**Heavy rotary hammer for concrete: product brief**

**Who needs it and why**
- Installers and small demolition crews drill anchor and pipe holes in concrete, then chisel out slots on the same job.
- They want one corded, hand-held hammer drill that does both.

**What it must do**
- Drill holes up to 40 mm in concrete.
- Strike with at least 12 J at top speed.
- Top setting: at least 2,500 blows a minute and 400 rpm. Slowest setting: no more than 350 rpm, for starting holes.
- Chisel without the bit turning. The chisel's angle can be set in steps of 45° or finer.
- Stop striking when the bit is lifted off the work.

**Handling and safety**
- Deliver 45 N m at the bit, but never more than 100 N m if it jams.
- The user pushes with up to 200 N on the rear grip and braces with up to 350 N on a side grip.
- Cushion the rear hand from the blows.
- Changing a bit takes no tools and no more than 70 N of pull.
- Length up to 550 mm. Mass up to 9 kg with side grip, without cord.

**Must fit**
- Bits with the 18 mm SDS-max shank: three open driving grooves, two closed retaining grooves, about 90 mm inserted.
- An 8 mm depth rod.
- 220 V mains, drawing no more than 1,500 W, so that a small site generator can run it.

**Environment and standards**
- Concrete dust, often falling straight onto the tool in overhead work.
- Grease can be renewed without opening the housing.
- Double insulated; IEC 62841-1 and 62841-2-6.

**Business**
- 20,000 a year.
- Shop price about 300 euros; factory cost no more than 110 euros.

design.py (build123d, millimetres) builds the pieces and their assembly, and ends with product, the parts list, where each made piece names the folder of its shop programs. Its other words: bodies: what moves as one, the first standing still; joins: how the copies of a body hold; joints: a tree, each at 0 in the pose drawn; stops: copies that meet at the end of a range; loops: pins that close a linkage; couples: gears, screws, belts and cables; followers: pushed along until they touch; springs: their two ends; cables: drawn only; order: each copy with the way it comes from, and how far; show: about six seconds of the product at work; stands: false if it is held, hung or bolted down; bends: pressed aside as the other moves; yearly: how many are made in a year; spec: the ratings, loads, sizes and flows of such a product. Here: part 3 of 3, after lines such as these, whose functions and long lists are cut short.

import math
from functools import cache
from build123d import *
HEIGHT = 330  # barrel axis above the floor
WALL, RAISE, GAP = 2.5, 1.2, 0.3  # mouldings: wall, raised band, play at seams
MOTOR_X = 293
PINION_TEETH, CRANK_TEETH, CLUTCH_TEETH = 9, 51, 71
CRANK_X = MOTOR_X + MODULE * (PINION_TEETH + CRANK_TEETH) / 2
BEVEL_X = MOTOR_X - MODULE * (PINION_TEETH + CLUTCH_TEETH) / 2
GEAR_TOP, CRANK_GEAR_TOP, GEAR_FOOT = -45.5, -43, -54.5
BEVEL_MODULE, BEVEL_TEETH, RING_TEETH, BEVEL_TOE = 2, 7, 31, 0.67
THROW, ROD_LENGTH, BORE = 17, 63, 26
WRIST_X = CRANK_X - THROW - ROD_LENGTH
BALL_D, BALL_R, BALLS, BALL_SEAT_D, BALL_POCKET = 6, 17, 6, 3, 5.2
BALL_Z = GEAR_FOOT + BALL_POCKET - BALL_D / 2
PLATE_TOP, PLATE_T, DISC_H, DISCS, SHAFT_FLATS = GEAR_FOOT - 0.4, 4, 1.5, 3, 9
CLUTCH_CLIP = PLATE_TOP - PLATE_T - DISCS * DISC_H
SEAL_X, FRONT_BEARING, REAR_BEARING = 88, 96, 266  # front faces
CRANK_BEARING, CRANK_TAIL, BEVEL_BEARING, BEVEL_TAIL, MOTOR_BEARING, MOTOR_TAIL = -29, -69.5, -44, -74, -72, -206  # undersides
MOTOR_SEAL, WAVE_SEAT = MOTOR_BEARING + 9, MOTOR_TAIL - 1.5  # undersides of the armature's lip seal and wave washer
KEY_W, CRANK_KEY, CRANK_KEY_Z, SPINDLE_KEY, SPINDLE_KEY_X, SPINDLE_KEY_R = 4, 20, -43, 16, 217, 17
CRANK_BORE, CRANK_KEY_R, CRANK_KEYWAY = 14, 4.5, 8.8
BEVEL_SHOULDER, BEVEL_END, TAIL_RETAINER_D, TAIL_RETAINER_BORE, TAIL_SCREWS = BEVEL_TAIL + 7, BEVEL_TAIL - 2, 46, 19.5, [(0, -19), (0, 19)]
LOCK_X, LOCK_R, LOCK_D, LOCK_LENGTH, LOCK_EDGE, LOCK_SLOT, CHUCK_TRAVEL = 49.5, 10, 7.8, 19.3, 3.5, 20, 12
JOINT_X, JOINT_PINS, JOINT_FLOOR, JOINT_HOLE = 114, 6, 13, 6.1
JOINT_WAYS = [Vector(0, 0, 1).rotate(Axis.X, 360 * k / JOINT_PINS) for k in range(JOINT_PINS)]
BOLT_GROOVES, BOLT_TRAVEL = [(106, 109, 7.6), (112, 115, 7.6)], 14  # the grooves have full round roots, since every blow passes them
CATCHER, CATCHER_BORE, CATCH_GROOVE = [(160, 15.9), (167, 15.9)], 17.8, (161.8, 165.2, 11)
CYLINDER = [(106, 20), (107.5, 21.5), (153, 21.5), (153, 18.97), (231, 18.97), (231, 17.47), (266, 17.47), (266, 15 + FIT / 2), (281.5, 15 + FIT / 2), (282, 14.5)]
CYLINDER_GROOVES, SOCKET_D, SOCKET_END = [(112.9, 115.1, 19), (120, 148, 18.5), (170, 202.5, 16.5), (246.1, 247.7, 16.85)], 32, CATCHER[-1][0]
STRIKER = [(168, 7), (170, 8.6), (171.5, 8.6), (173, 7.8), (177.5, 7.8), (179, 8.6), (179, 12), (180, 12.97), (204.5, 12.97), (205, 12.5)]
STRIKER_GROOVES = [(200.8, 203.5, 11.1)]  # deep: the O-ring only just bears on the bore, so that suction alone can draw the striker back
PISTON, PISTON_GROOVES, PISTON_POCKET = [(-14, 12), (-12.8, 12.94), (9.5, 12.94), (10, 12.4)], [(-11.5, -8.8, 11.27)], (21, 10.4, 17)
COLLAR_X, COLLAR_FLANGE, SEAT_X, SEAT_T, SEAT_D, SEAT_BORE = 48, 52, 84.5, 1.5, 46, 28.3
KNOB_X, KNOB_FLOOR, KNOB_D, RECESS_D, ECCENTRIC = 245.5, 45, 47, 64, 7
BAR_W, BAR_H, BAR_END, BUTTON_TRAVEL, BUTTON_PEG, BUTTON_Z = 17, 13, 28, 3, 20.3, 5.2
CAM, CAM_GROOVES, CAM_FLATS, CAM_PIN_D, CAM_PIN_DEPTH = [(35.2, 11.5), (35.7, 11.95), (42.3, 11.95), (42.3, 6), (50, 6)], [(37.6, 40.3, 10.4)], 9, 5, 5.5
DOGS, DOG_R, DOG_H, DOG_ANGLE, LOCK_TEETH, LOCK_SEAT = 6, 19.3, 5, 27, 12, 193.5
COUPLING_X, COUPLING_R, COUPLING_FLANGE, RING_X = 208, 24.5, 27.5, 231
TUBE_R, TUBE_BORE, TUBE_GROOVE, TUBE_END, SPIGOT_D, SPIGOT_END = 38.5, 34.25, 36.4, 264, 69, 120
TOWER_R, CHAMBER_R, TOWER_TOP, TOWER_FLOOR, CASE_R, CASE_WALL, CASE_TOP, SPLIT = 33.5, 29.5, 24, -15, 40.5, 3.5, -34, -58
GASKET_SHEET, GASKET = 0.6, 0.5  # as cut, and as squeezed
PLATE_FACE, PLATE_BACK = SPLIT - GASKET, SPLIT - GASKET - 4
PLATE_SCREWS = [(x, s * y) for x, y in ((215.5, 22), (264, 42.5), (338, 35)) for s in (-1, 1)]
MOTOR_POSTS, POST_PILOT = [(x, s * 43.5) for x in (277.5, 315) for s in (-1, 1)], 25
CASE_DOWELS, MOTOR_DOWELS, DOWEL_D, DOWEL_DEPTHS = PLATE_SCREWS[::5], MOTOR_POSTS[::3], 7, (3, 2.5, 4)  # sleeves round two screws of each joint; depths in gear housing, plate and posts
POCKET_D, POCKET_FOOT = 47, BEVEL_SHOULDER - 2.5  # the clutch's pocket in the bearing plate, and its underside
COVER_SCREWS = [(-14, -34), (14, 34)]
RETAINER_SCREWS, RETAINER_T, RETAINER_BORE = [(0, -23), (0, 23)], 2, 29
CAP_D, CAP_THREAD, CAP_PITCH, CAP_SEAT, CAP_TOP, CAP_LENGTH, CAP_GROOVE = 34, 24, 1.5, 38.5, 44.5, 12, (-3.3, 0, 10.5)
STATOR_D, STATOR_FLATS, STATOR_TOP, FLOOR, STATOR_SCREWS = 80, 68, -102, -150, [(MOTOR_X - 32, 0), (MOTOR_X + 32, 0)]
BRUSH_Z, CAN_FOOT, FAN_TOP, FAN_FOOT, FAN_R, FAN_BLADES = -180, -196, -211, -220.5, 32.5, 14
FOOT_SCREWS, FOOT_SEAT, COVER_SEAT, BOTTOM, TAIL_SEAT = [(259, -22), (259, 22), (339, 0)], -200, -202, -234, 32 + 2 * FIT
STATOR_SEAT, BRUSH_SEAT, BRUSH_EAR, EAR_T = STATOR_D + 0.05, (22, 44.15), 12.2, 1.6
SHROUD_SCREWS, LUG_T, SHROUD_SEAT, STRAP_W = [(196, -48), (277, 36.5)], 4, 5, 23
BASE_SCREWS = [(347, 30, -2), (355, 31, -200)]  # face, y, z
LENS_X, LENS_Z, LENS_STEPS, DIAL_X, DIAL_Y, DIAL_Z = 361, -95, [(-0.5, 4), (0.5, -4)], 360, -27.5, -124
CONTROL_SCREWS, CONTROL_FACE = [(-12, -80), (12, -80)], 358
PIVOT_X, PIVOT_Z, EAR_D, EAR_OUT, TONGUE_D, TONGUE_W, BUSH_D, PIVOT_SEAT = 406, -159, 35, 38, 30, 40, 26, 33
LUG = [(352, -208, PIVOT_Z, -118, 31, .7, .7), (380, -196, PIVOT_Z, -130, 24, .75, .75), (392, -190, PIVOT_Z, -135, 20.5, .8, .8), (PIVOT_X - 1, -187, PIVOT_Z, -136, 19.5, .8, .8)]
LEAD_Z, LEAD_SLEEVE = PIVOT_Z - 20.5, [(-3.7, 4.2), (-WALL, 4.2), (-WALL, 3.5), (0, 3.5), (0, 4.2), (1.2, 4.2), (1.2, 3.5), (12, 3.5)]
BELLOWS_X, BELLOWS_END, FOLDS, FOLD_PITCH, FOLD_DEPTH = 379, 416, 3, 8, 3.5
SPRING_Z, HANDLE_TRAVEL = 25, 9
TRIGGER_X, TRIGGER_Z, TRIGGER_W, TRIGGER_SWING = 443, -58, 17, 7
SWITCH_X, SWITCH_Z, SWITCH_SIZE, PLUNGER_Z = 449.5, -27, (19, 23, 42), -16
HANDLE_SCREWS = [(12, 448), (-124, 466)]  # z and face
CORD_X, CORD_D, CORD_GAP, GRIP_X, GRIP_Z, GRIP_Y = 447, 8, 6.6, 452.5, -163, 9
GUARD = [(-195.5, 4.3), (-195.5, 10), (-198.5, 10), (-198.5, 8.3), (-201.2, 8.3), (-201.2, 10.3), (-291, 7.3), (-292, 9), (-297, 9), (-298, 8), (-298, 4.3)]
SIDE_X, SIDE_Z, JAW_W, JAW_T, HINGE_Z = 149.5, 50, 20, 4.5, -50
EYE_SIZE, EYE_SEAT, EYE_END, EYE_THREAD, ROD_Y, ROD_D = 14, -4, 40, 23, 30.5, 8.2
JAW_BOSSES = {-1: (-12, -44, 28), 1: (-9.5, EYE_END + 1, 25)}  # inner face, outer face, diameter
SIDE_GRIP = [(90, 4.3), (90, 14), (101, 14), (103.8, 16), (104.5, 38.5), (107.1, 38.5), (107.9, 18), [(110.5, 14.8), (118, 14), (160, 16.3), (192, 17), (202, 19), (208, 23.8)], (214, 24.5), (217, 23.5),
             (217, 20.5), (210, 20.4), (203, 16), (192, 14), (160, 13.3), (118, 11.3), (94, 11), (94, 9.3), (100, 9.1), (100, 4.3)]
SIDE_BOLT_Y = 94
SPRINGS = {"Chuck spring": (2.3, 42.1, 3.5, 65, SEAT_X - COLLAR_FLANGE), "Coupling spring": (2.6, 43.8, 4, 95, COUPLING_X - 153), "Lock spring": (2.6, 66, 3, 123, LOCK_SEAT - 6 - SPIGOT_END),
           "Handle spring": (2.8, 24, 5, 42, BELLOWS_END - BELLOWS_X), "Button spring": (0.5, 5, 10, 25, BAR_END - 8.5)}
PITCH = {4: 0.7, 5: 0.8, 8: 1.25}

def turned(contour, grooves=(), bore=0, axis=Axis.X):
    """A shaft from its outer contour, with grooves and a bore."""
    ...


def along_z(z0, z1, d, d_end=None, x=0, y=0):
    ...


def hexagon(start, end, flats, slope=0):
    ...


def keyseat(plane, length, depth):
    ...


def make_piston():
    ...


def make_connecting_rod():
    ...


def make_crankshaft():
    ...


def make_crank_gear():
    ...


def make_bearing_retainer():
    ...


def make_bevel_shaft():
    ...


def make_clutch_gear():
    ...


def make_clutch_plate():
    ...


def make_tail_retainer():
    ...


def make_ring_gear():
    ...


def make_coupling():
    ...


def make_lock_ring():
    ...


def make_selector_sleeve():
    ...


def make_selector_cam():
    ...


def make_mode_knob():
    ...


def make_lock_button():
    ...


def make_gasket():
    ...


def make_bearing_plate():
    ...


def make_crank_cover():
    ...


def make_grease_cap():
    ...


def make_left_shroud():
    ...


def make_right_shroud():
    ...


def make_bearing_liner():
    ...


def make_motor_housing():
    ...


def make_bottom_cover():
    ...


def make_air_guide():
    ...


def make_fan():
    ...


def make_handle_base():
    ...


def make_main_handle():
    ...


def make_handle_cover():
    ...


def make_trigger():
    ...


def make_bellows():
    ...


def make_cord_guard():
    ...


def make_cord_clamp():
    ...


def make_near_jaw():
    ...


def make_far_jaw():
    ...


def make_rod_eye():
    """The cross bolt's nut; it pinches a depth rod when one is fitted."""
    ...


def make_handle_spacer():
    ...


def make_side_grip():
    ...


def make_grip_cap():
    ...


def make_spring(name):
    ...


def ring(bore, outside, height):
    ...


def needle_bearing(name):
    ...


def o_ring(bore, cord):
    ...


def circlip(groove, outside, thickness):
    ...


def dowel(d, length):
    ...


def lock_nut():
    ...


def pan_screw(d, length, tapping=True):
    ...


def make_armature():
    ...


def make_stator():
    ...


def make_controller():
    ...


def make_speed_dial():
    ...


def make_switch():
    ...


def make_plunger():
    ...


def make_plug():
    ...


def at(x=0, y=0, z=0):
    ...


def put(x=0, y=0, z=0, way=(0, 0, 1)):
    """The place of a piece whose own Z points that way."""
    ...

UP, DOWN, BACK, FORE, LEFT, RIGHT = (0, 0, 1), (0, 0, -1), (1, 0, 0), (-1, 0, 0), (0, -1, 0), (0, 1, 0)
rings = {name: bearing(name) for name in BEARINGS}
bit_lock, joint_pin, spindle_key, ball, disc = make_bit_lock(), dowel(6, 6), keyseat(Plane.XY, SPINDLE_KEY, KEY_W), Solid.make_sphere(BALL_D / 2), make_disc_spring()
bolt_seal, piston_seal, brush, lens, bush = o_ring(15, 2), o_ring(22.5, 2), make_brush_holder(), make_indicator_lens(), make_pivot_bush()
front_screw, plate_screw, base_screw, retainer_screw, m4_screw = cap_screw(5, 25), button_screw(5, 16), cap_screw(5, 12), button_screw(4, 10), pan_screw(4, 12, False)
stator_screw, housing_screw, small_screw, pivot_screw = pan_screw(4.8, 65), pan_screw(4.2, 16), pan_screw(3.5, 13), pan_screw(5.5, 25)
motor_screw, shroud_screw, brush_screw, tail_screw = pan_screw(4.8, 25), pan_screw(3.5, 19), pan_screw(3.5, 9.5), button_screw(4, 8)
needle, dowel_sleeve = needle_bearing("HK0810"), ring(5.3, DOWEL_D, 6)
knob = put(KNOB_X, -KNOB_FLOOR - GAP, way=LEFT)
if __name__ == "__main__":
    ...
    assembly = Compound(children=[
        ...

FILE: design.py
        put(sum(STRIKER_GROOVES[0][:2]) / 2, way=BACK) * piston_seal,  # Piston O-ring-1
        put(WRIST_X) * make_piston(),  # Piston-1
        put(WRIST_X + sum(PISTON_GROOVES[0][:2]) / 2, way=BACK) * piston_seal,  # Piston O-ring-2
        put(WRIST_X, 0, -12) * dowel(8, 24),  # Piston pin-1

        put(WRIST_X) * make_connecting_rod(),  # Connecting rod-1
        *[put(x, 0, z) * needle for x, z in ((CRANK_X - THROW, -5), (CRANK_X, CRANK_TAIL))],  # Needle bearing
        put(CRANK_X) * make_crankshaft(),  # Crankshaft-1
        put(CRANK_X, 0, CRANK_BEARING) * rings["6202"][0],  # Bearing 6202 inner-1
        put(CRANK_X, 0, CRANK_BEARING) * rings["6202"][1],  # Bearing 6202 outer-1
        put(CRANK_X, 0, CRANK_BEARING - RETAINER_T) * make_bearing_retainer(),  # Bearing retainer-1
        *[put(CRANK_X + x, y, CRANK_BEARING - RETAINER_T, DOWN) * retainer_screw for x, y in RETAINER_SCREWS],  # Retainer screw
        put(CRANK_X + CRANK_KEY_R, 0, CRANK_KEY_Z, BACK) * keyseat(Plane.XY.rotated((0, 0, 90)), CRANK_KEY, KEY_W),  # Crank key-1
        put(CRANK_X) * make_crank_gear(),  # Crank gear-1
        put(CRANK_X, 0, GEAR_FOOT - 1) * circlip(13.4, 19, 1),  # Crank circlip-1
        put(BEVEL_X) * make_bevel_shaft(),  # Bevel shaft-1
        put(BEVEL_X) * make_clutch_gear(),  # Clutch gear-1
        *[put(BEVEL_X, 0, BALL_Z) * Rot(0, 0, 360 * k / BALLS) * Pos(BALL_R, 0) * ball for k in range(BALLS)],  # Clutch ball
        put(BEVEL_X, 0, PLATE_TOP) * make_clutch_plate(),  # Clutch plate-1
        *[put(BEVEL_X, 0, CLUTCH_CLIP + (k + 1 - k % 2) * DISC_H, UP if k % 2 else DOWN) * disc for k in range(DISCS)],  # Disc spring
        put(BEVEL_X, 0, CLUTCH_CLIP - 1) * circlip(11.5, 17, 1),  # Shaft circlip-1
        put(BEVEL_X, 0, BEVEL_BEARING) * needle_bearing("HK2010"),  # Bevel bearing-1
        put(BEVEL_X, 0, BEVEL_TAIL) * rings["608"][0],  # Bearing 608 inner-1
        put(BEVEL_X, 0, BEVEL_TAIL) * rings["608"][1],  # Bearing 608 outer-1
        put(BEVEL_X, 0, BEVEL_TAIL - 0.8) * circlip(7.6, 10.6, 0.8),  # Tail circlip-1
        put(BEVEL_X, 0, BEVEL_SHOULDER) * make_tail_retainer(),  # Tail retainer-1
        *[put(BEVEL_X + x, y, POCKET_FOOT, DOWN) * tail_screw for x, y in TAIL_SCREWS],  # Tail screw
        put(BEVEL_X, way=BACK) * make_ring_gear(),  # Ring gear-1
        put(CYLINDER_GROOVES[-1][0] + 0.05, way=BACK) * circlip(33.7, 38.3, 1.5),  # Gear circlip-1
        put(COUPLING_X, way=BACK) * make_coupling(),  # Coupling-1
        *[put(SPINDLE_KEY_X, s * SPINDLE_KEY_R, way=(0, s, 0)) * spindle_key for s in (-1, 1)],  # Spindle key
        put(COUPLING_X, way=FORE) * make_spring("Coupling spring"),  # Coupling spring-1
        put(LOCK_SEAT, way=BACK) * make_lock_ring(),  # Lock ring-1
        put(SPIGOT_END, way=BACK) * make_spring("Lock spring"),  # Lock spring-1
        put() * make_selector_sleeve(),  # Selector sleeve-1
        put(KNOB_X, way=LEFT) * make_selector_cam(),  # Selector cam-1
        put(KNOB_X + ECCENTRIC, -CAM[0][0] - CAM_PIN_DEPTH, way=RIGHT) * dowel(CAM_PIN_D, 10),  # Cam pin-1
        put(KNOB_X, -sum(CAM_GROOVES[0][:2]) / 2, way=LEFT) * o_ring(20.5, 2),  # Cam O-ring-1
        knob * make_mode_knob(),  # Mode knob-1
        knob * make_lock_button(),  # Lock button-1
        put(KNOB_X + 6.5, -KNOB_FLOOR - GAP - BUTTON_Z, way=BACK) * make_spring("Button spring"),  # Button spring-1
        put(KNOB_X, -CAM[-1][0] - 3.3, way=LEFT) * pan_screw(4, 10, False),  # Knob screw-1
        put(0, 0, SPLIT - (GASKET + GASKET_SHEET) / 2) * make_gasket(),  # Gasket-1
        put() * make_bearing_plate(),  # Bearing plate-1
        *[put(x, y, PLATE_FACE - DOWEL_DEPTHS[1]) * dowel_sleeve for x, y in CASE_DOWELS],  # Dowel sleeve
        *[put(x, y, PLATE_BACK + DOWEL_DEPTHS[1], DOWN) * dowel_sleeve for x, y in MOTOR_DOWELS],  # Dowel sleeve
        *[put(x, y, PLATE_BACK, DOWN) * plate_screw for x, y in PLATE_SCREWS],  # Plate screw
        put(MOTOR_X, 0, MOTOR_SEAL) * ring(12, 22, 4),  # Motor seal-1
        put(MOTOR_X, 0, MOTOR_BEARING) * rings["6001"][0],  # Bearing 6001 inner-1
        put(MOTOR_X, 0, MOTOR_BEARING) * rings["6001"][1],  # Bearing 6001 outer-1
        put(CRANK_X, 0, TOWER_TOP) * make_crank_cover(),  # Crank cover-1
        put(CRANK_X, 0, TOWER_TOP - 1.35) * o_ring(59, 2),  # Cover O-ring-1
        *[put(CRANK_X + x, y, TOWER_TOP + 3) * m4_screw for x, y in COVER_SCREWS],  # Cover screw
        put(CRANK_X, 0, CAP_SEAT) * make_grease_cap(),  # Grease cap-1
        put(CRANK_X, 0, CAP_SEAT - 1.5) * o_ring(20.5, 2.5),  # Cap O-ring-1
        put() * make_motor_housing(),  # Motor housing-1
        put(MOTOR_X) * make_bearing_liner(),  # Bearing liner-1
        *[put(x, y, PLATE_FACE) * motor_screw for x, y in MOTOR_POSTS],  # Motor screw
        put(MOTOR_X) * make_stator(),  # Stator-1
        put(MOTOR_X) * make_armature(),  # Armature-1
        *[put(x, y, STATOR_TOP) * stator_screw for x, y in STATOR_SCREWS],  # Stator screw
        *[put(MOTOR_X, 0, BRUSH_Z) * Rot(0, 0, turn) * Rot(90, 0, 0) * brush for turn in (0, 180)],  # Brush holder
        *[put(MOTOR_X, way[1] * (BRUSH_SEAT[1] + EAR_T), BRUSH_Z + BRUSH_EAR, way) * brush_screw for way in (LEFT, RIGHT)],  # Brush screw
        put(MOTOR_X, 0, WAVE_SEAT) * ring(26, 31.5, MOTOR_TAIL - WAVE_SEAT),  # Wave washer-1
        put(MOTOR_X, 0, MOTOR_TAIL) * rings["6201"][0],  # Bearing 6201 inner-1
        put(MOTOR_X, 0, MOTOR_TAIL) * rings["6201"][1],  # Bearing 6201 outer-1
        put(MOTOR_X) * make_air_guide(),  # Air guide-1
        put(MOTOR_X) * make_fan(),  # Fan-1
        put(MOTOR_X, 0, FAN_FOOT, DOWN) * lock_nut(),  # Fan nut-1
        put() * make_bottom_cover(),  # Bottom cover-1
        *[put(x, y, COVER_SEAT - 3, DOWN) * housing_screw for x, y in FOOT_SCREWS],  # Housing screw
        put() * make_left_shroud(),  # Left shroud-1
        put() * make_right_shroud(),  # Right shroud-1
        *[put(x, SHROUD_SEAT, z, RIGHT) * shroud_screw for x, z in SHROUD_SCREWS],  # Shroud screw
        put() * make_handle_base(),  # Handle base-1
        *[put(BASE_SCREWS[0][0] + 3, s * BASE_SCREWS[0][1], BASE_SCREWS[0][2], BACK) * base_screw for s in (-1, 1)],  # Base screw
        *[put(BASE_SCREWS[1][0] + 3, s * BASE_SCREWS[1][1], BASE_SCREWS[1][2], BACK) * housing_screw for s in (-1, 1)],  # Housing screw
        *[put(dx, 0, dz) * lens for dx, dz in LENS_STEPS],  # Indicator lens
        put() * make_controller(),  # Speed controller-1
        put(DIAL_X - 3, DIAL_Y, DIAL_Z, BACK) * make_speed_dial(),  # Speed dial-1
        *[put(CONTROL_FACE - 3, y, z, FORE) * small_screw for y, z in CONTROL_SCREWS],  # Small screw
        put(LUG[-1][0], 0, LEAD_Z) * turned(LEAD_SLEEVE, bore=5.3),  # Lead sleeve-1
        put() * make_main_handle(),  # Main handle-1
        put() * make_handle_cover(),  # Handle cover-1
        *[put(face + 3, 0, z, BACK) * housing_screw for z, face in HANDLE_SCREWS],  # Housing screw
        put() * make_trigger(),  # Trigger-1
        put(SWITCH_X, 0, SWITCH_Z) * make_switch(),  # Switch-1
        put(TRIGGER_X, 0, PLUNGER_Z) * make_plunger(),  # Switch plunger-1
        put() * make_bellows(),  # Bellows-1
        put(BELLOWS_X, 0, SPRING_Z, BACK) * make_spring("Handle spring"),  # Handle spring-1
        put(BELLOWS_X - 3, 0, SPRING_Z, FORE) * ring(6.4, 18, 1.6),  # Limit washer-1
        *[put(PIVOT_X, 0, PIVOT_Z, way) * bush for way in (LEFT, RIGHT)],  # Pivot bush
        *[put(PIVOT_X, PIVOT_SEAT * way[1], PIVOT_Z, way) * pivot_screw for way in (LEFT, RIGHT)],  # Pivot screw
        put(BELLOWS_X - 4.6, 0, SPRING_Z, FORE) * pivot_screw,  # Pivot screw-3
        put(CORD_X) * make_cord_guard(),  # Cord guard-1
        put(GRIP_X, 0, GRIP_Z, FORE) * make_cord_clamp(),  # Cord clamp-1
        *[put(GRIP_X - 3.5, s * GRIP_Y, GRIP_Z, FORE) * small_screw for s in (-1, 1)],  # Small screw
        Pos(CORD_X - 90, -40, 9) * Rot(0, 0, 180) * make_plug(),  # Plug-1
        put(SIDE_X) * make_near_jaw(),  # Near jaw-1
        put(SIDE_X) * make_far_jaw(),  # Far jaw-1
        put(SIDE_X - JAW_W / 2, 0, HINGE_Z, BACK) * dowel(5, JAW_W),  # Hinge pin-1
        put(SIDE_X, 0, SIDE_Z) * make_rod_eye(),  # Rod eye-1
        put(SIDE_X, JAW_BOSSES[-1][1], SIDE_Z, LEFT) * ring(8.4, 24, 2),  # Thrust washer-1
        put(SIDE_X, 0, SIDE_Z, LEFT) * make_handle_spacer(),  # Handle spacer-1
        put(SIDE_X, 0, SIDE_Z, LEFT) * make_side_grip(),  # Side grip-1
        put(SIDE_X, 0, SIDE_Z, LEFT) * make_grip_cap(),  # Grip cap-1
        put(SIDE_X, -SIDE_BOLT_Y, SIDE_Z, LEFT) * hexagon((0, 0, 0), (0, 0, 5.3), 13).fuse(along_z(-110, 0, 8)),  # Cross bolt-1
        put(SIDE_X, -SIDE_GRIP[0][0], SIDE_Z, RIGHT) * (hexagon((0, 0, 0), (0, 0, 4), 13) - along_z(0, 4, 8)),  # Grip nut-1
    ])

NYLON, ALLOY, SINTERED = "PA6-GF30", "aluminium A380", "sintered steel"
CASE_STEEL, TOUGH_STEEL, FREE_STEEL = "case-hardening steel 16MnCr5", "alloy steel 42CrMo4", "free-cutting steel 11SMnPb30"
BLACK, GREEN, RED = "#2b2d30 plastic", "#2f6f62 plastic", "#c0281e plastic"
MADE = [(NYLON, BLACK, "Release sleeve, Mode knob, Pivot bush, Grease cap, Crank cover, Fan, Air guide, Handle spacer, Side grip, Grip cap, Selector sleeve, Left shroud, Right shroud"),
        (NYLON + " V0", GREEN, "Motor housing, Handle base, Main handle"), (NYLON + " V0", BLACK, "Bottom cover, Handle cover, Cord clamp"), (NYLON, RED, "Trigger, Lock button"), ("PC", "clear", "Indicator lens"),
        ("rubber NBR", "black rubber", "Dust cap, Bellows, Cord guard, Front damper, Damper ring, Gasket, Front gasket"),
        (ALLOY, "aluminium", "Gear housing, Front housing, Bearing plate, Connecting rod, Near jaw, Far jaw"), ("aluminium 6061-T6", "aluminium", "Piston"),
        (CASE_STEEL, "steel", "Tool holder, Cylinder, Crankshaft, Crank gear, Clutch gear, Bevel shaft, Ring gear"), (TOUGH_STEEL, "steel", "Impact bolt, Striker, Stop ring, Catcher"), ("bearing steel 100Cr6", "steel", "Bit lock"),
        (SINTERED, "steel", "Lock collar, Clutch plate, Coupling, Lock ring"), (FREE_STEEL, "steel", "Selector cam, Bearing liner"), (FREE_STEEL, "zinc steel", "Rod eye"),
        ("steel DC01", "zinc steel", "Spring seat, Bearing retainer, Tail retainer"), ("spring steel", "steel", ", ".join(SPRINGS))]
# Screws in metal are set with thread-locking compound
STANDARD = {"Front screw": "ISO4762 M5x25", "Plate screw": "ISO7380 M5x16", "Base screw": "ISO4762 M5x12", "Retainer screw": "ISO7380 M4x10", "Cover screw": "ISO7045 M4x12", "Knob screw": "ISO7045 M4x10",
            "Stator screw": "TAPPING 4.8x65", "Housing screw": "TAPPING 4.2x16", "Small screw": "TAPPING 3.5x13", "Pivot screw": "TAPPING 5.5x25", "Cross bolt": "ISO4017 M8x110", "Fan nut": "ISO7040 M8",
            "Motor screw": "TAPPING 4.8x25", "Shroud screw": "TAPPING 3.5x19", "Brush screw": "TAPPING 3.5x9.5", "Tail screw": "ISO7380 M4x8",
            "Grip nut": "ISO4035 M8", "Cam pin": "ISO2338 5x10", "Clutch ball": "BALL 6", "Cam O-ring": "ORING 20.5x2", "Cover O-ring": "ORING 59x2", "Cap O-ring": "ORING 20.5x2.5",
            **{f"Bearing {name} {part}": f"BEARING {name}" for name in ("6202", "608") for part in ("inner", "outer")}}
STEEL, HARD = {"material": "steel", "finish": "steel"}, {"material": "hardened steel", "finish": "steel"}
CLIP, HOT_SEAL = {"material": "spring steel", "finish": "blackened steel", "flexible": True}, {"material": "rubber FKM", "finish": "black rubber"}
MOTOR = "double-insulated universal motor 220 V 1350 W 17000 rpm, stator and armature with 9-tooth pinion"
CONTROL = "constant-speed triac controller 220 V 8 A, sensorless, 10800 to 17000 rpm within 5%, with soft start, fuse, overload cut-out, interference capacitor and chokes, thumb dial and lamps"
SWITCH = "double-pole trigger switch 250 V 12 A with return spring"
BOUGHT = {**{f"Bearing {name} {part}": {"bought": f"ball bearing {name} {kind}", **STEEL, "grams": round(grams * share)} for part, share in (("inner", 0.35), ("outer", 0.65))
             for name, kind, grams in (("6907", "2RS", 74), ("6906", "open", 46), ("6001", "2RS", 22), ("6201", "2Z", 37))},
          "Bevel bearing": {"bought": "drawn-cup needle bearing HK2010", **STEEL, "grams": 12}, "Motor seal": {"bought": "oil seal 12 x 22 x 4", **HOT_SEAL},
          "Shim ring": {"bought": "shim ring DIN 988 45 x 55 x 1", **STEEL}, "Crank circlip": {"bought": "circlip DIN 471 14", **CLIP}, "Tail circlip": {"bought": "circlip DIN 471 8", **CLIP},
          "Wave washer": {"bought": "wave spring washer 26 x 31.5 x 0.35 for a 6201, free height 3, 60 N at 1.5", "material": "spring steel", "finish": "blackened steel", "grams": 1},
          "Needle bearing": {"bought": "drawn-cup needle bearing HK081410", **STEEL}, "Oil seal": {"bought": "oil seal 35 x 51 x 6", "material": "rubber NBR", "finish": "black rubber"},
          "Bolt O-ring": {"bought": "O-ring 15 x 2", **HOT_SEAL}, "Piston O-ring": {"bought": "O-ring 22.5 x 2", **HOT_SEAL}, "Catch ring": {"bought": "O-ring 16 x 3", **HOT_SEAL},
          "Chuck circlip": {"bought": "circlip DIN 471 28", **CLIP}, "Gear circlip": {"bought": "lugless snap ring SW 35", **CLIP}, "Shaft circlip": {"bought": "circlip DIN 471 12", **CLIP},
          "Snap ring": {"bought": "wire snap ring 38 x 2", **CLIP}, "Disc spring": {"bought": "disc spring DIN 2093 28 x 12.2 x 1, free height 1.95", "material": "spring steel", "finish": "blackened steel"},
          "Joint pin": {"bought": "hardened roller DIN 5402 6 x 6", **HARD}, "Piston pin": {"bought": "hardened dowel pin ISO 8734 8 x 24", **HARD}, "Hinge pin": {"bought": "hardened dowel pin ISO 8734 5 x 20", **HARD},
          "Crank key": {"bought": "hardened parallel key DIN 6885 A 4 x 4 x 20", **HARD}, "Spindle key": {"bought": "hardened parallel key DIN 6885 A 4 x 4 x 16", **HARD},

          "Dowel sleeve": {"bought": "dowel sleeve 7 x 5.3 x 6", **STEEL},
          "Limit washer": {"bought": "washer ISO 7093 6", **STEEL}, "Thrust washer": {"bought": "washer ISO 7093 8", **STEEL},
          "Stator": {"bought": MOTOR, **STEEL, "grams": 1040},
          "Armature": {"bought": MOTOR, "material": "steel", "finish": "copper", "grams": 950, "threads": [{"male": True, "d": 8, "pitch": PITCH[8], "from": [0, 0, FAN_FOOT + 1], "to": [0, 0, FAN_FOOT - 9.7]}]},
          "Brush holder": {"bought": "carbon brush 7 x 11 in a flanged holder with spring and cap", "material": "bakelite", "finish": BLACK, "grams": 14},
          "Speed controller": {"bought": CONTROL, "material": "PA6", "finish": BLACK, "grams": 45}, "Speed dial": {"bought": CONTROL, "material": "PA6", "finish": RED, "grams": 4},
          "Switch": {"bought": SWITCH, "material": "PA6", "finish": BLACK, "grams": 28}, "Switch plunger": {"bought": SWITCH, "material": "PA6", "finish": BLACK, "grams": 1},
          "Lead sleeve": {"bought": "cable sleeve, long grommet for a 7 hole in a 2.5 wall", "material": "rubber NBR", "finish": "black rubber"},
          "Plug": {"bought": "two-pin mains plug 250 V 16 A, moulded on a 2 x 1.5 cord", "material": "PVC", "finish": BLACK, "grams": 35}}
THREADS = {name: {"threads": [{"male": male, "d": CAP_THREAD, "pitch": CAP_PITCH, "from": [0, 0, z0], "to": [0, 0, z1]}]}
           for name, male, z0, z1 in (("Grease cap", True, -CAP_LENGTH, CAP_GROOVE[0]), ("Crank cover", False, CAP_SEAT - TOWER_TOP - 3, 0))}


def copies(name, *numbers):
    return [f"{name}-{n}" for n in numbers or (1,)]


def each(names):
    """Copies from a list such as "Piston, Piston O-ring-2"."""
    return [n if n.rpartition("-")[2].isdigit() else n + "-1" for n in names.split(", ")]


def step(names, way=None, travel=0):
    names = [names] if names[0] == "@" else each(names) if isinstance(names, str) else names
    return {"put": names} if way is None else {"put": names, "from": list(way), "travel": travel} if travel else {"put": names, "path": way}


def group(name, *steps):
    return {"group": name, "steps": list(steps)}


def both(name):
    return [f"Bearing {name} {part}-1" for part in ("inner", "outer")]


def joint(name, kind, on, point, axis, span=None, **more):
    return {"name": name, "type": kind, "on": on, "moves": name, "at": at(*point), "axis": list(axis), **({"range": span} if span else {}), **more}


def spring(name, body0, point0, body1, point1):
    return {"copy": name + "-1", "from": [body0, at(*point0)], "to": [body1, at(*point1)]}


def wire(colour, *stations, d=2.2):
    return {"d": d, "finish": colour + " plastic", "through": [[body, at(*point), list(way)] for body, point, way in stations]}


def core(colour, s):
    """A core of the cord, from its clamp to the switch."""
    return wire(colour, ("handle", (CORD_GRIP, 2 * s, GRIP_Z + 8), UP), ("handle", (460, 12 * s, -130), UP), ("handle", (461, 13.5 * s, -60), UP), ("handle", (460, 11.5 * s, -42), (0, -s, 0.5)))


def switched(colour, s, end):
    """A lead from the switch, through the pivot, to the controller."""
    return wire(colour, ("handle", (453, 11.5 * s, -32), (0, s, -0.5)), ("handle", (456, 13.5 * s, -62), DOWN), ("handle", (458, 9 * s, -112), DOWN), ("handle", (444, 7 * s, -150), (-1, 0, -1)),
                ("handle", (419, 1.3 * s, LEAD_Z), FORE), ("frame", (400, 1.3 * s, LEAD_Z), FORE), ("frame", (375, end, -168), (-1, 0, 1)), ("frame", (360, end, -140), UP))


KNOB_Y, SELECTOR_TRAVEL, CORD_GRIP = -KNOB_FLOOR - GAP - BUTTON_Z, 2 * ECCENTRIC, GRIP_X + CORD_GAP / 2
STRIKER_IDLE, STRIKER_BACK = STRIKER[6][0] - CATCHER[-1][0], WRIST_X + 2 * THROW + PISTON[0][0] - STRIKER[-1][0]
HALF_STROKE, HANDLE_SWING, LOCK_LIFT = 180 * CRANK_TEETH / PINION_TEETH, 2.65, 3.4
product = {
    "name": "Rotary and demolition hammer, SDS-max, 1350 W",
    "yearly": 20000,
    "stands": False,
    "pieces": {**{name: {"folder": name.lower().replace(" ", "_"), "material": material, "finish": finish, **THREADS.get(name, {})} for material, finish, names in MADE for name in names.split(", ")},
               **{name: {"bought": size} for name, size in STANDARD.items()}, **BOUGHT},
    "bodies": {
        "frame": each("Gear housing"),
        "motor": each("Armature, Bearing 6001 inner, Bearing 6201 inner, Fan, Fan nut"),
        "crank": each("Crankshaft, Crank key, Crank gear, Crank circlip, Bearing 6202 inner"),
        "rod": each("Connecting rod, Needle bearing"),
        "piston": each("Piston, Piston pin, Piston O-ring-2"),
        "striker": each("Striker, Piston O-ring"),
        "bolt": each("Impact bolt, Bolt O-ring, Bolt O-ring-2"),
        "clutch": each("Clutch gear") + copies("Clutch ball", *range(1, BALLS + 1)),
        "bevel": each("Bevel shaft, Clutch plate, Shaft circlip, Bearing 608 inner, Tail circlip") + copies("Disc spring", 1, 2, 3),
        "ring": each("Ring gear"),
        "spindle": each("Tool holder, Cylinder, Snap ring, Stop ring, Front damper, Damper ring, Catcher, Catch ring, Spindle key, Spindle key-2, Gear circlip, Bearing 6907 inner, Bearing 6906 inner, Dust cap, Chuck circlip, "
                        "Spring seat, Chuck spring, Coupling spring") + copies("Joint pin", *range(1, JOINT_PINS + 1)),
        "near lock": each("Bit lock"),
        "far lock": each("Bit lock-2"),
        "chuck": each("Release sleeve, Lock collar"),
        "coupling": each("Coupling"),
        "selector": each("Selector sleeve"),
        "knob": each("Selector cam, Cam pin, Cam O-ring, Mode knob, Knob screw, Button spring"),
        "button": each("Lock button"),
        "handle": each("Main handle, Handle cover, Housing screw-6, Housing screw-7, Switch, Limit washer, Pivot screw-3, Cord guard, Cord clamp, Small screw-3, Small screw-4"),
        "trigger": each("Trigger"),
        "plunger": each("Switch plunger"),
        "dial": each("Speed dial"),
        "cap": each("Grease cap, Cap O-ring"),
        "clamp": each("Far jaw, Near jaw, Hinge pin, Thrust washer"),  # the jaws open a little on their pin
        "eye": each("Rod eye"),
        "grip": each("Side grip, Cross bolt, Grip nut, Grip cap, Handle spacer")},
    "joins": [[*each(pair), how] for how, pairs in {
        "press": ["Oil seal, Front housing", "Bearing 6907 inner, Tool holder", "Bearing 6906 inner, Cylinder", "Front damper, Tool holder",  # the outer rings of the spindle's and the armature's bearings slide
                  "Bearing 6202 outer, Gear housing", "Bearing 6202 inner, Crankshaft", "Crank gear, Crankshaft", "Bevel bearing, Gear housing",
                  "Bearing 6001 inner, Armature", "Motor seal, Bearing plate", "Bearing 608 outer, Bearing plate", "Bearing 608 inner, Bevel shaft", "Needle bearing-2, Bearing plate",
                  "Bearing 6201 inner, Armature", "Piston pin, Piston", "Needle bearing, Connecting rod", "Cam pin, Selector cam",
                  "Brush holder, Motor housing", "Brush holder-2, Motor housing", "Hinge pin, Near jaw", "Cross bolt, Side grip"],
        "snap": ["Dust cap, Tool holder", "Lead sleeve, Handle base", "Chuck circlip, Tool holder", "Gear circlip, Cylinder", "Snap ring, Cylinder", "Crank circlip, Crankshaft", "Shaft circlip, Bevel shaft", "Tail circlip, Bevel shaft",
                 *(f"Joint pin-{k + 1}, Snap ring" for k in range(JOINT_PINS))],  # the pins slip into their holes, and the ring snaps over them
        "overmould": ["Motor housing, Bearing liner"],
        "glue": ["Indicator lens, Handle base", "Indicator lens-2, Handle base", "Grip cap, Side grip"]}.items() for pair in pairs],
    "joints": [
        joint("motor", "hinge", "frame", (MOTOR_X, 0, MOTOR_BEARING), DOWN),
        joint("crank", "hinge", "frame", (CRANK_X, 0, CRANK_BEARING), UP),
        joint("rod", "hinge", "crank", (CRANK_X - THROW, 0, 0), UP),
        joint("piston", "slide", "frame", (WRIST_X, 0, 0), BACK),
        joint("striker", "slide", "frame", (190, 0, 0), BACK, [-STRIKER_IDLE, STRIKER_BACK], after={"motor": HALF_STROKE, "bolt": BOLT_TRAVEL}, holds_by="load"),  # the air spring drives it
        joint("bolt", "slide", "frame", (120, 0, 0), FORE, [0, BOLT_TRAVEL], holds_by="load"),
        joint("clutch", "hinge", "frame", (BEVEL_X, 0, GEAR_TOP), UP),
        joint("bevel", "hinge", "frame", (BEVEL_X, 0, BEVEL_BEARING), UP),
        joint("ring", "hinge", "frame", (RING_X, 0, 0), FORE),
        joint("spindle", "hinge", "frame", (FRONT_BEARING, 0, 0), FORE),
        joint("chuck", "slide", "spindle", (60, 0, 0), BACK, [0, CHUCK_TRAVEL]),
        joint("near lock", "slide", "spindle", (LOCK_X, -LOCK_R, 0), LEFT, [0, LOCK_LIFT], after={"chuck": CHUCK_TRAVEL}, holds_by="load"),
        joint("far lock", "slide", "spindle", (LOCK_X, LOCK_R, 0), RIGHT, [0, LOCK_LIFT], after={"chuck": CHUCK_TRAVEL}, holds_by="load"),
        joint("coupling", "slide", "spindle", (COUPLING_X, 0, 0), FORE, [0, SELECTOR_TRAVEL + 0.2]),
        joint("selector", "slide", "frame", (230, 0, 0), FORE, [0, SELECTOR_TRAVEL]),
        joint("knob", "hinge", "frame", (KNOB_X, -40, 0), LEFT, [0, 180], after={"button": BUTTON_TRAVEL}, holds_by=each("Lock button, Left shroud")),
        joint("button", "slide", "knob", (KNOB_X + 22, KNOB_Y, 0), FORE, [0, BUTTON_TRAVEL]),
        joint("handle", "hinge", "frame", (PIVOT_X, 0, PIVOT_Z), LEFT, [0, HANDLE_SWING]),
        joint("trigger", "hinge", "handle", (TRIGGER_X, 0, TRIGGER_Z), RIGHT, [0, TRIGGER_SWING]),
        joint("plunger", "slide", "handle", (SWITCH_X, 0, PLUNGER_Z), BACK, [0, 5.5]),
        joint("dial", "hinge", "frame", (DIAL_X, DIAL_Y, DIAL_Z), BACK, [-135, 135], holds_by=each("Speed dial, Speed controller")),
        joint("cap", "screw", "frame", (CRANK_X, 0, CAP_SEAT), UP, [0, 360 * CAP_LENGTH / CAP_PITCH], pitch=CAP_PITCH, comes_out=True),
        joint("clamp", "hinge", "frame", (SIDE_X, 0, 0), BACK, after={"grip": 360}, holds_by=each("Far jaw, Gear housing")),
        joint("eye", "slide", "clamp", (SIDE_X, ROD_Y, SIDE_Z), RIGHT, [0, PITCH[8]], after={"grip": 360}, holds_by=each("Rod eye, Far jaw")),
        joint("grip", "screw", "eye", (SIDE_X, 0, SIDE_Z), LEFT, [0, 360 * 16], pitch=PITCH[8], comes_out=True)],
    "stops": [{"joint": name, "at": value, "between": each(pair)} for name, value, pair in [
        ("chuck", 0, "Release sleeve, Chuck circlip"), ("chuck", CHUCK_TRAVEL, "Lock collar, Spring seat"), ("bolt", 0, "Impact bolt, Stop ring"), ("bolt", BOLT_TRAVEL, "Impact bolt, Front damper"),
        ("striker", -STRIKER_IDLE, "Striker, Catcher"), ("striker", STRIKER_BACK, "Striker, Piston"),
        ("near lock", 0, "Bit lock, Tool holder"), ("near lock", LOCK_LIFT, "Bit lock, Release sleeve"), ("far lock", 0, "Bit lock-2, Tool holder"), ("far lock", LOCK_LIFT, "Bit lock-2, Release sleeve"),
        ("button", 0, "Lock button, Left shroud"), ("button", BUTTON_TRAVEL, "Lock button, Left shroud"), ("handle", 0, "Limit washer, Handle base"),
        ("handle", HANDLE_SWING, "Main handle, Handle base"), ("eye", 0, "Rod eye, Far jaw"), ("eye", PITCH[8], "Handle spacer, Thrust washer"), ("trigger", 0, "Trigger, Main handle"), ("trigger", TRIGGER_SWING, "Trigger, Switch")]],
    "loops": [{"between": ["rod", "piston"], "at": at(WRIST_X), "axis": list(UP)}],
    "couples": [{"follows": follows, "drive": drive, "ratio": ratio, "between": each(pair)} for follows, drive, ratio, pair in [
        ("crank", "motor", PINION_TEETH / CRANK_TEETH, "Crank gear, Armature"), ("clutch", "motor", PINION_TEETH / CLUTCH_TEETH, "Clutch gear, Armature"),
        ("bevel", "clutch", 1, "Clutch plate, Clutch ball"),
        ("ring", "bevel", BEVEL_TEETH / RING_TEETH, "Ring gear, Bevel shaft"),
        ("spindle", "ring", 1, "Coupling, Ring gear")]],  # with the knob at 0; at 90 the spindle is free and at 180 the lock ring holds it
    "followers": [{"joint": name, "between": each(pair), "toward": -1} for name, pair in [("selector", "Selector sleeve, Cam pin"), ("coupling", "Coupling, Selector sleeve"), ("plunger", "Switch plunger, Trigger")]],
    "bends": [each("Bellows, Main handle"), each("Catch ring, Striker")],
    "springs": [spring("Chuck spring", "chuck", (COLLAR_FLANGE, 0, 0), "spindle", (SEAT_X, 0, 0)), spring("Coupling spring", "coupling", (COUPLING_X, 0, 0), "spindle", (CYLINDER[2][0], 0, 0)),
                spring("Handle spring", "frame", (BELLOWS_X, 0, SPRING_Z), "handle", (BELLOWS_END, 0, SPRING_Z)), spring("Button spring", "knob", (KNOB_X + 6.5, KNOB_Y, 0), "button", (KNOB_X + BAR_END - 2, KNOB_Y, 0))],
    "cables": [  # the mains cord is 4 m long
        wire("black", ("frame", (CORD_X - 90, -40, 9 - HEIGHT), BACK), ("frame", (CORD_X - 25, -12, 5 - HEIGHT), (1, 0.5, 0)), ("handle", (CORD_X, 0, GUARD[-1][0]), UP), ("handle", (CORD_X, 0, GUARD[0][0]), UP),
             ("handle", (CORD_GRIP, 0, GRIP_Z - 6), UP), ("handle", (CORD_GRIP, 0, GRIP_Z + 8), UP), d=CORD_D),
        core("brown", -1), core("blue", 1), switched("brown", -1, -5), switched("blue", 1, 5),
        *(wire(colour, ("frame", (349, 12 * s, -100), FORE), ("frame", (330, 22 * s, -93), FORE), ("frame", (314, 22 * s, -93), FORE)) for colour, s in (("brown", -1), ("blue", 1))),
        *(wire("black", ("frame", (MOTOR_X, 28 * s, FLOOR - 15), DOWN), ("frame", (MOTOR_X, 24 * s, -169), (0, -s, 0)), ("frame", (MOTOR_X, 19.5 * s, BRUSH_Z + 6), DOWN)) for s in (-1, 1))],
    "order": [
        step("Gear housing"), step("Bevel bearing", DOWN, 30), step(both("6202"), DOWN, 45), step("Bearing retainer", DOWN, 40), step(copies("Retainer screw", 1, 2), DOWN, 45),
        step("Crankshaft", UP, 100), step("Crank key", [[6, 0, 0], [0, 0, -40]]), step("Crank gear", DOWN, 50), step("Crank circlip", DOWN, 20),
        group("rod", step("Connecting rod"), step("Needle bearing", DOWN, 15)),
        group("piston", step("Piston"), step("Piston O-ring-2", FORE, 15), step("@rod", BACK, 30), step("Piston pin", UP, 30)), step("@piston", [[0, 0, 10.5], [-210, 0, 0]]),
        group("striker", step("Striker"), step("Piston O-ring", BACK, 15)), group("bolt", step("Impact bolt"), step("Bolt O-ring-2", FORE, 30), step("Bolt O-ring", FORE, 20)),
        group("catcher", step("Catcher"), step("Catch ring", FORE, 10)), group("holder", step("Tool holder"), step("Front damper", BACK, 35)),
        group("spindle", step("Cylinder"), step("@catcher", FORE, 70), step("Damper ring", FORE, 60), step("Stop ring", FORE, 55), step("@bolt", FORE, 80), step("@holder", FORE, 70),
              *(step(copies("Joint pin", k + 1), way, 15) for k, way in enumerate(JOINT_WAYS)), step("Snap ring", FORE, 115), step("@striker", BACK, 125), step("Coupling spring", BACK, 135),
              step("Spindle key", LEFT, 10), step("Spindle key-2", RIGHT, 10), step("Coupling", BACK, 90), step("Selector sleeve", BACK, 80), step("Ring gear", BACK, 65), step("Gear circlip", BACK, 45),
              step(both("6906"), BACK, 25), step("Lock ring", FORE, 195), step("Lock spring", FORE, 190), step(both("6907"), FORE, 105)), step("@spindle", FORE, 180), step("Front gasket", FORE, 120),
        group("front", step("Front housing"), step("Oil seal", BACK, 40), step("Shim ring", BACK, 30)), step("@front", FORE, 120), step(copies("Front screw", 1, 2, 3, 4), FORE, 45),
        group("clutch", step("Bevel shaft"), step("Clutch gear", DOWN, 40), step(copies("Clutch ball", *range(1, BALLS + 1)), DOWN, 30), step("Clutch plate", DOWN, 25),
              *(step(copies("Disc spring", k), DOWN, 20) for k in (3, 2, 1)), step("Shaft circlip", DOWN, 15), step("Tail retainer", DOWN, 15), step(both("608"), DOWN, 12), step("Tail circlip", DOWN, 5)),
        step(copies("Dowel sleeve", 1, 2), DOWN, 25), step("Gasket", DOWN, 25),
        group("plate", step("Bearing plate"), step("Needle bearing-2", UP, 20), step("Motor seal", DOWN, 20), step(copies("Dowel sleeve", 3, 4), DOWN, 20),
              step("@clutch", UP, 25), step(copies("Tail screw", 1, 2), DOWN, 20)), step("@plate", DOWN, 60),
        step(copies("Plate screw", *range(1, len(PLATE_SCREWS) + 1)), DOWN, 35),
        group("windings", step("Stator, Armature"), step(both("6201"), DOWN, 40), step(both("6001"), UP, 35)),
        group("motor", step("Bearing liner"), step("Motor housing", DOWN, 160),  # moulded round the liner
              step("Wave washer", UP, 150), step("@windings", UP, 180), step(copies("Stator screw", 1, 2), UP, 130), step("Brush holder", LEFT, 45), step("Brush holder-2", RIGHT, 45),
              step("Brush screw", LEFT, 25), step("Brush screw-2", RIGHT, 25), step("Air guide", DOWN, 40), step("Fan", DOWN, 30), step("Fan nut", DOWN, 15)), step("@motor", DOWN, 45),
        step(copies("Motor screw", 1, 2, 3, 4), UP, 130),
        step("Bottom cover", DOWN, 85), step(copies("Housing screw", 1, 2, 3), DOWN, 55),
        group("lid", step("Crank cover"), step("Cover O-ring", DOWN, 10)), step("@lid", UP, 25), step(copies("Cover screw", 1, 2), UP, 30),
        group("cam", step("Selector cam"), step("Cam pin", RIGHT, 10), step("Cam O-ring", RIGHT, 15)), step("@cam", LEFT, 30),
        step("Left shroud", LEFT, 60), step("Right shroud", RIGHT, 60), step(copies("Shroud screw", 1, 2), RIGHT, 75),
        group("knob", step("Mode knob"), step("Button spring", BACK, 30), step("Lock button", BACK, 20)), step("@knob", LEFT, 20), step("Knob screw", LEFT, 25),
        group("cover", step("Handle cover"), step("Switch, Switch plunger", FORE, 35), step("Cord guard", FORE, 25), step("Cord clamp", FORE, 20), step(copies("Small screw", 3, 4), FORE, 25)),
        group("grip", step("Main handle"), step("Trigger", BACK, 70), step("@cover", BACK, 45), step(copies("Housing screw", 6, 7), BACK, 45)),
        group("handle", step("Handle base"), step(copies("Indicator lens", 1, 2), LEFT, 30), step("Speed controller, Speed dial", [[0, 9, 0], [-90, 0, 0]]), step(copies("Small screw", 1, 2), FORE, 85),
              step("Lead sleeve", BACK, 25), step("Handle spring", BACK, 40), step("Bellows", BACK, 45), step("@grip", BACK, 60), step("Pivot bush", LEFT, 25), step("Pivot bush-2", RIGHT, 25), step("Pivot screw", LEFT, 35),
              step("Pivot screw-2", RIGHT, 35), step("Limit washer", FORE, 95), step("Pivot screw-3", FORE, 110)), step("@handle", BACK, 80),
        step(copies("Base screw", 1, 2) + copies("Housing screw", 4, 5), BACK, 45), group("cap", step("Grease cap"), step("Cap O-ring", DOWN, 15)), step("@cap", UP, 25),
        step("Spring seat", FORE, 85), step("Bit lock", LEFT, 30), step("Bit lock-2", RIGHT, 30), step("Chuck spring", FORE, 85), group("sleeve", step("Release sleeve"), step("Lock collar", BACK, 25)), step("@sleeve", FORE, 70),
        step("Chuck circlip", FORE, 25), step("Dust cap", FORE, 25),
        step("Near jaw", LEFT, 70), step("Far jaw", (0, 1, 0.2), 80), step("Hinge pin", FORE, 25), step("Rod eye", RIGHT, 45), step("Thrust washer", LEFT, 10), step("Handle spacer", LEFT, 10),
        group("side", step("Side grip"), step("Cross bolt", LEFT, 245), step("Grip nut", RIGHT, 115), step("Grip cap", LEFT, 15)), step("@side", LEFT, 130), step("Plug", FORE, 20)],
    "show": [{"move": {"chuck": CHUCK_TRAVEL}, "seconds": 0.5}, {"move": {"chuck": 0}, "seconds": 0.3}, {"move": {"button": BUTTON_TRAVEL}, "seconds": 0.2}, {"move": {"knob": 180}, "seconds": 0.7},
             {"move": {"knob": 0}, "seconds": 0.5}, {"move": {"button": 0}, "seconds": 0.2}, {"move": {"trigger": TRIGGER_SWING, "handle": 2}, "seconds": 0.4},
             *({"move": {"motor": k * HALF_STROKE, "striker": 40 * (k % 2)}, "seconds": 0.3, "steady": True} for k in range(1, 13))],
    "spec": {"volts": 220, "watts": 1350, "grams": 7400, "size": [480, None, None],
             "loads": [{"on": "Main handle-1", "newtons": 200, "way": list(FORE)}, {"on": "Side grip-1", "newtons": 350, "way": list(UP), "at": at(SIDE_X, -160, SIDE_Z)}, {"joint": "spindle", "newton_metres": 60}]}}
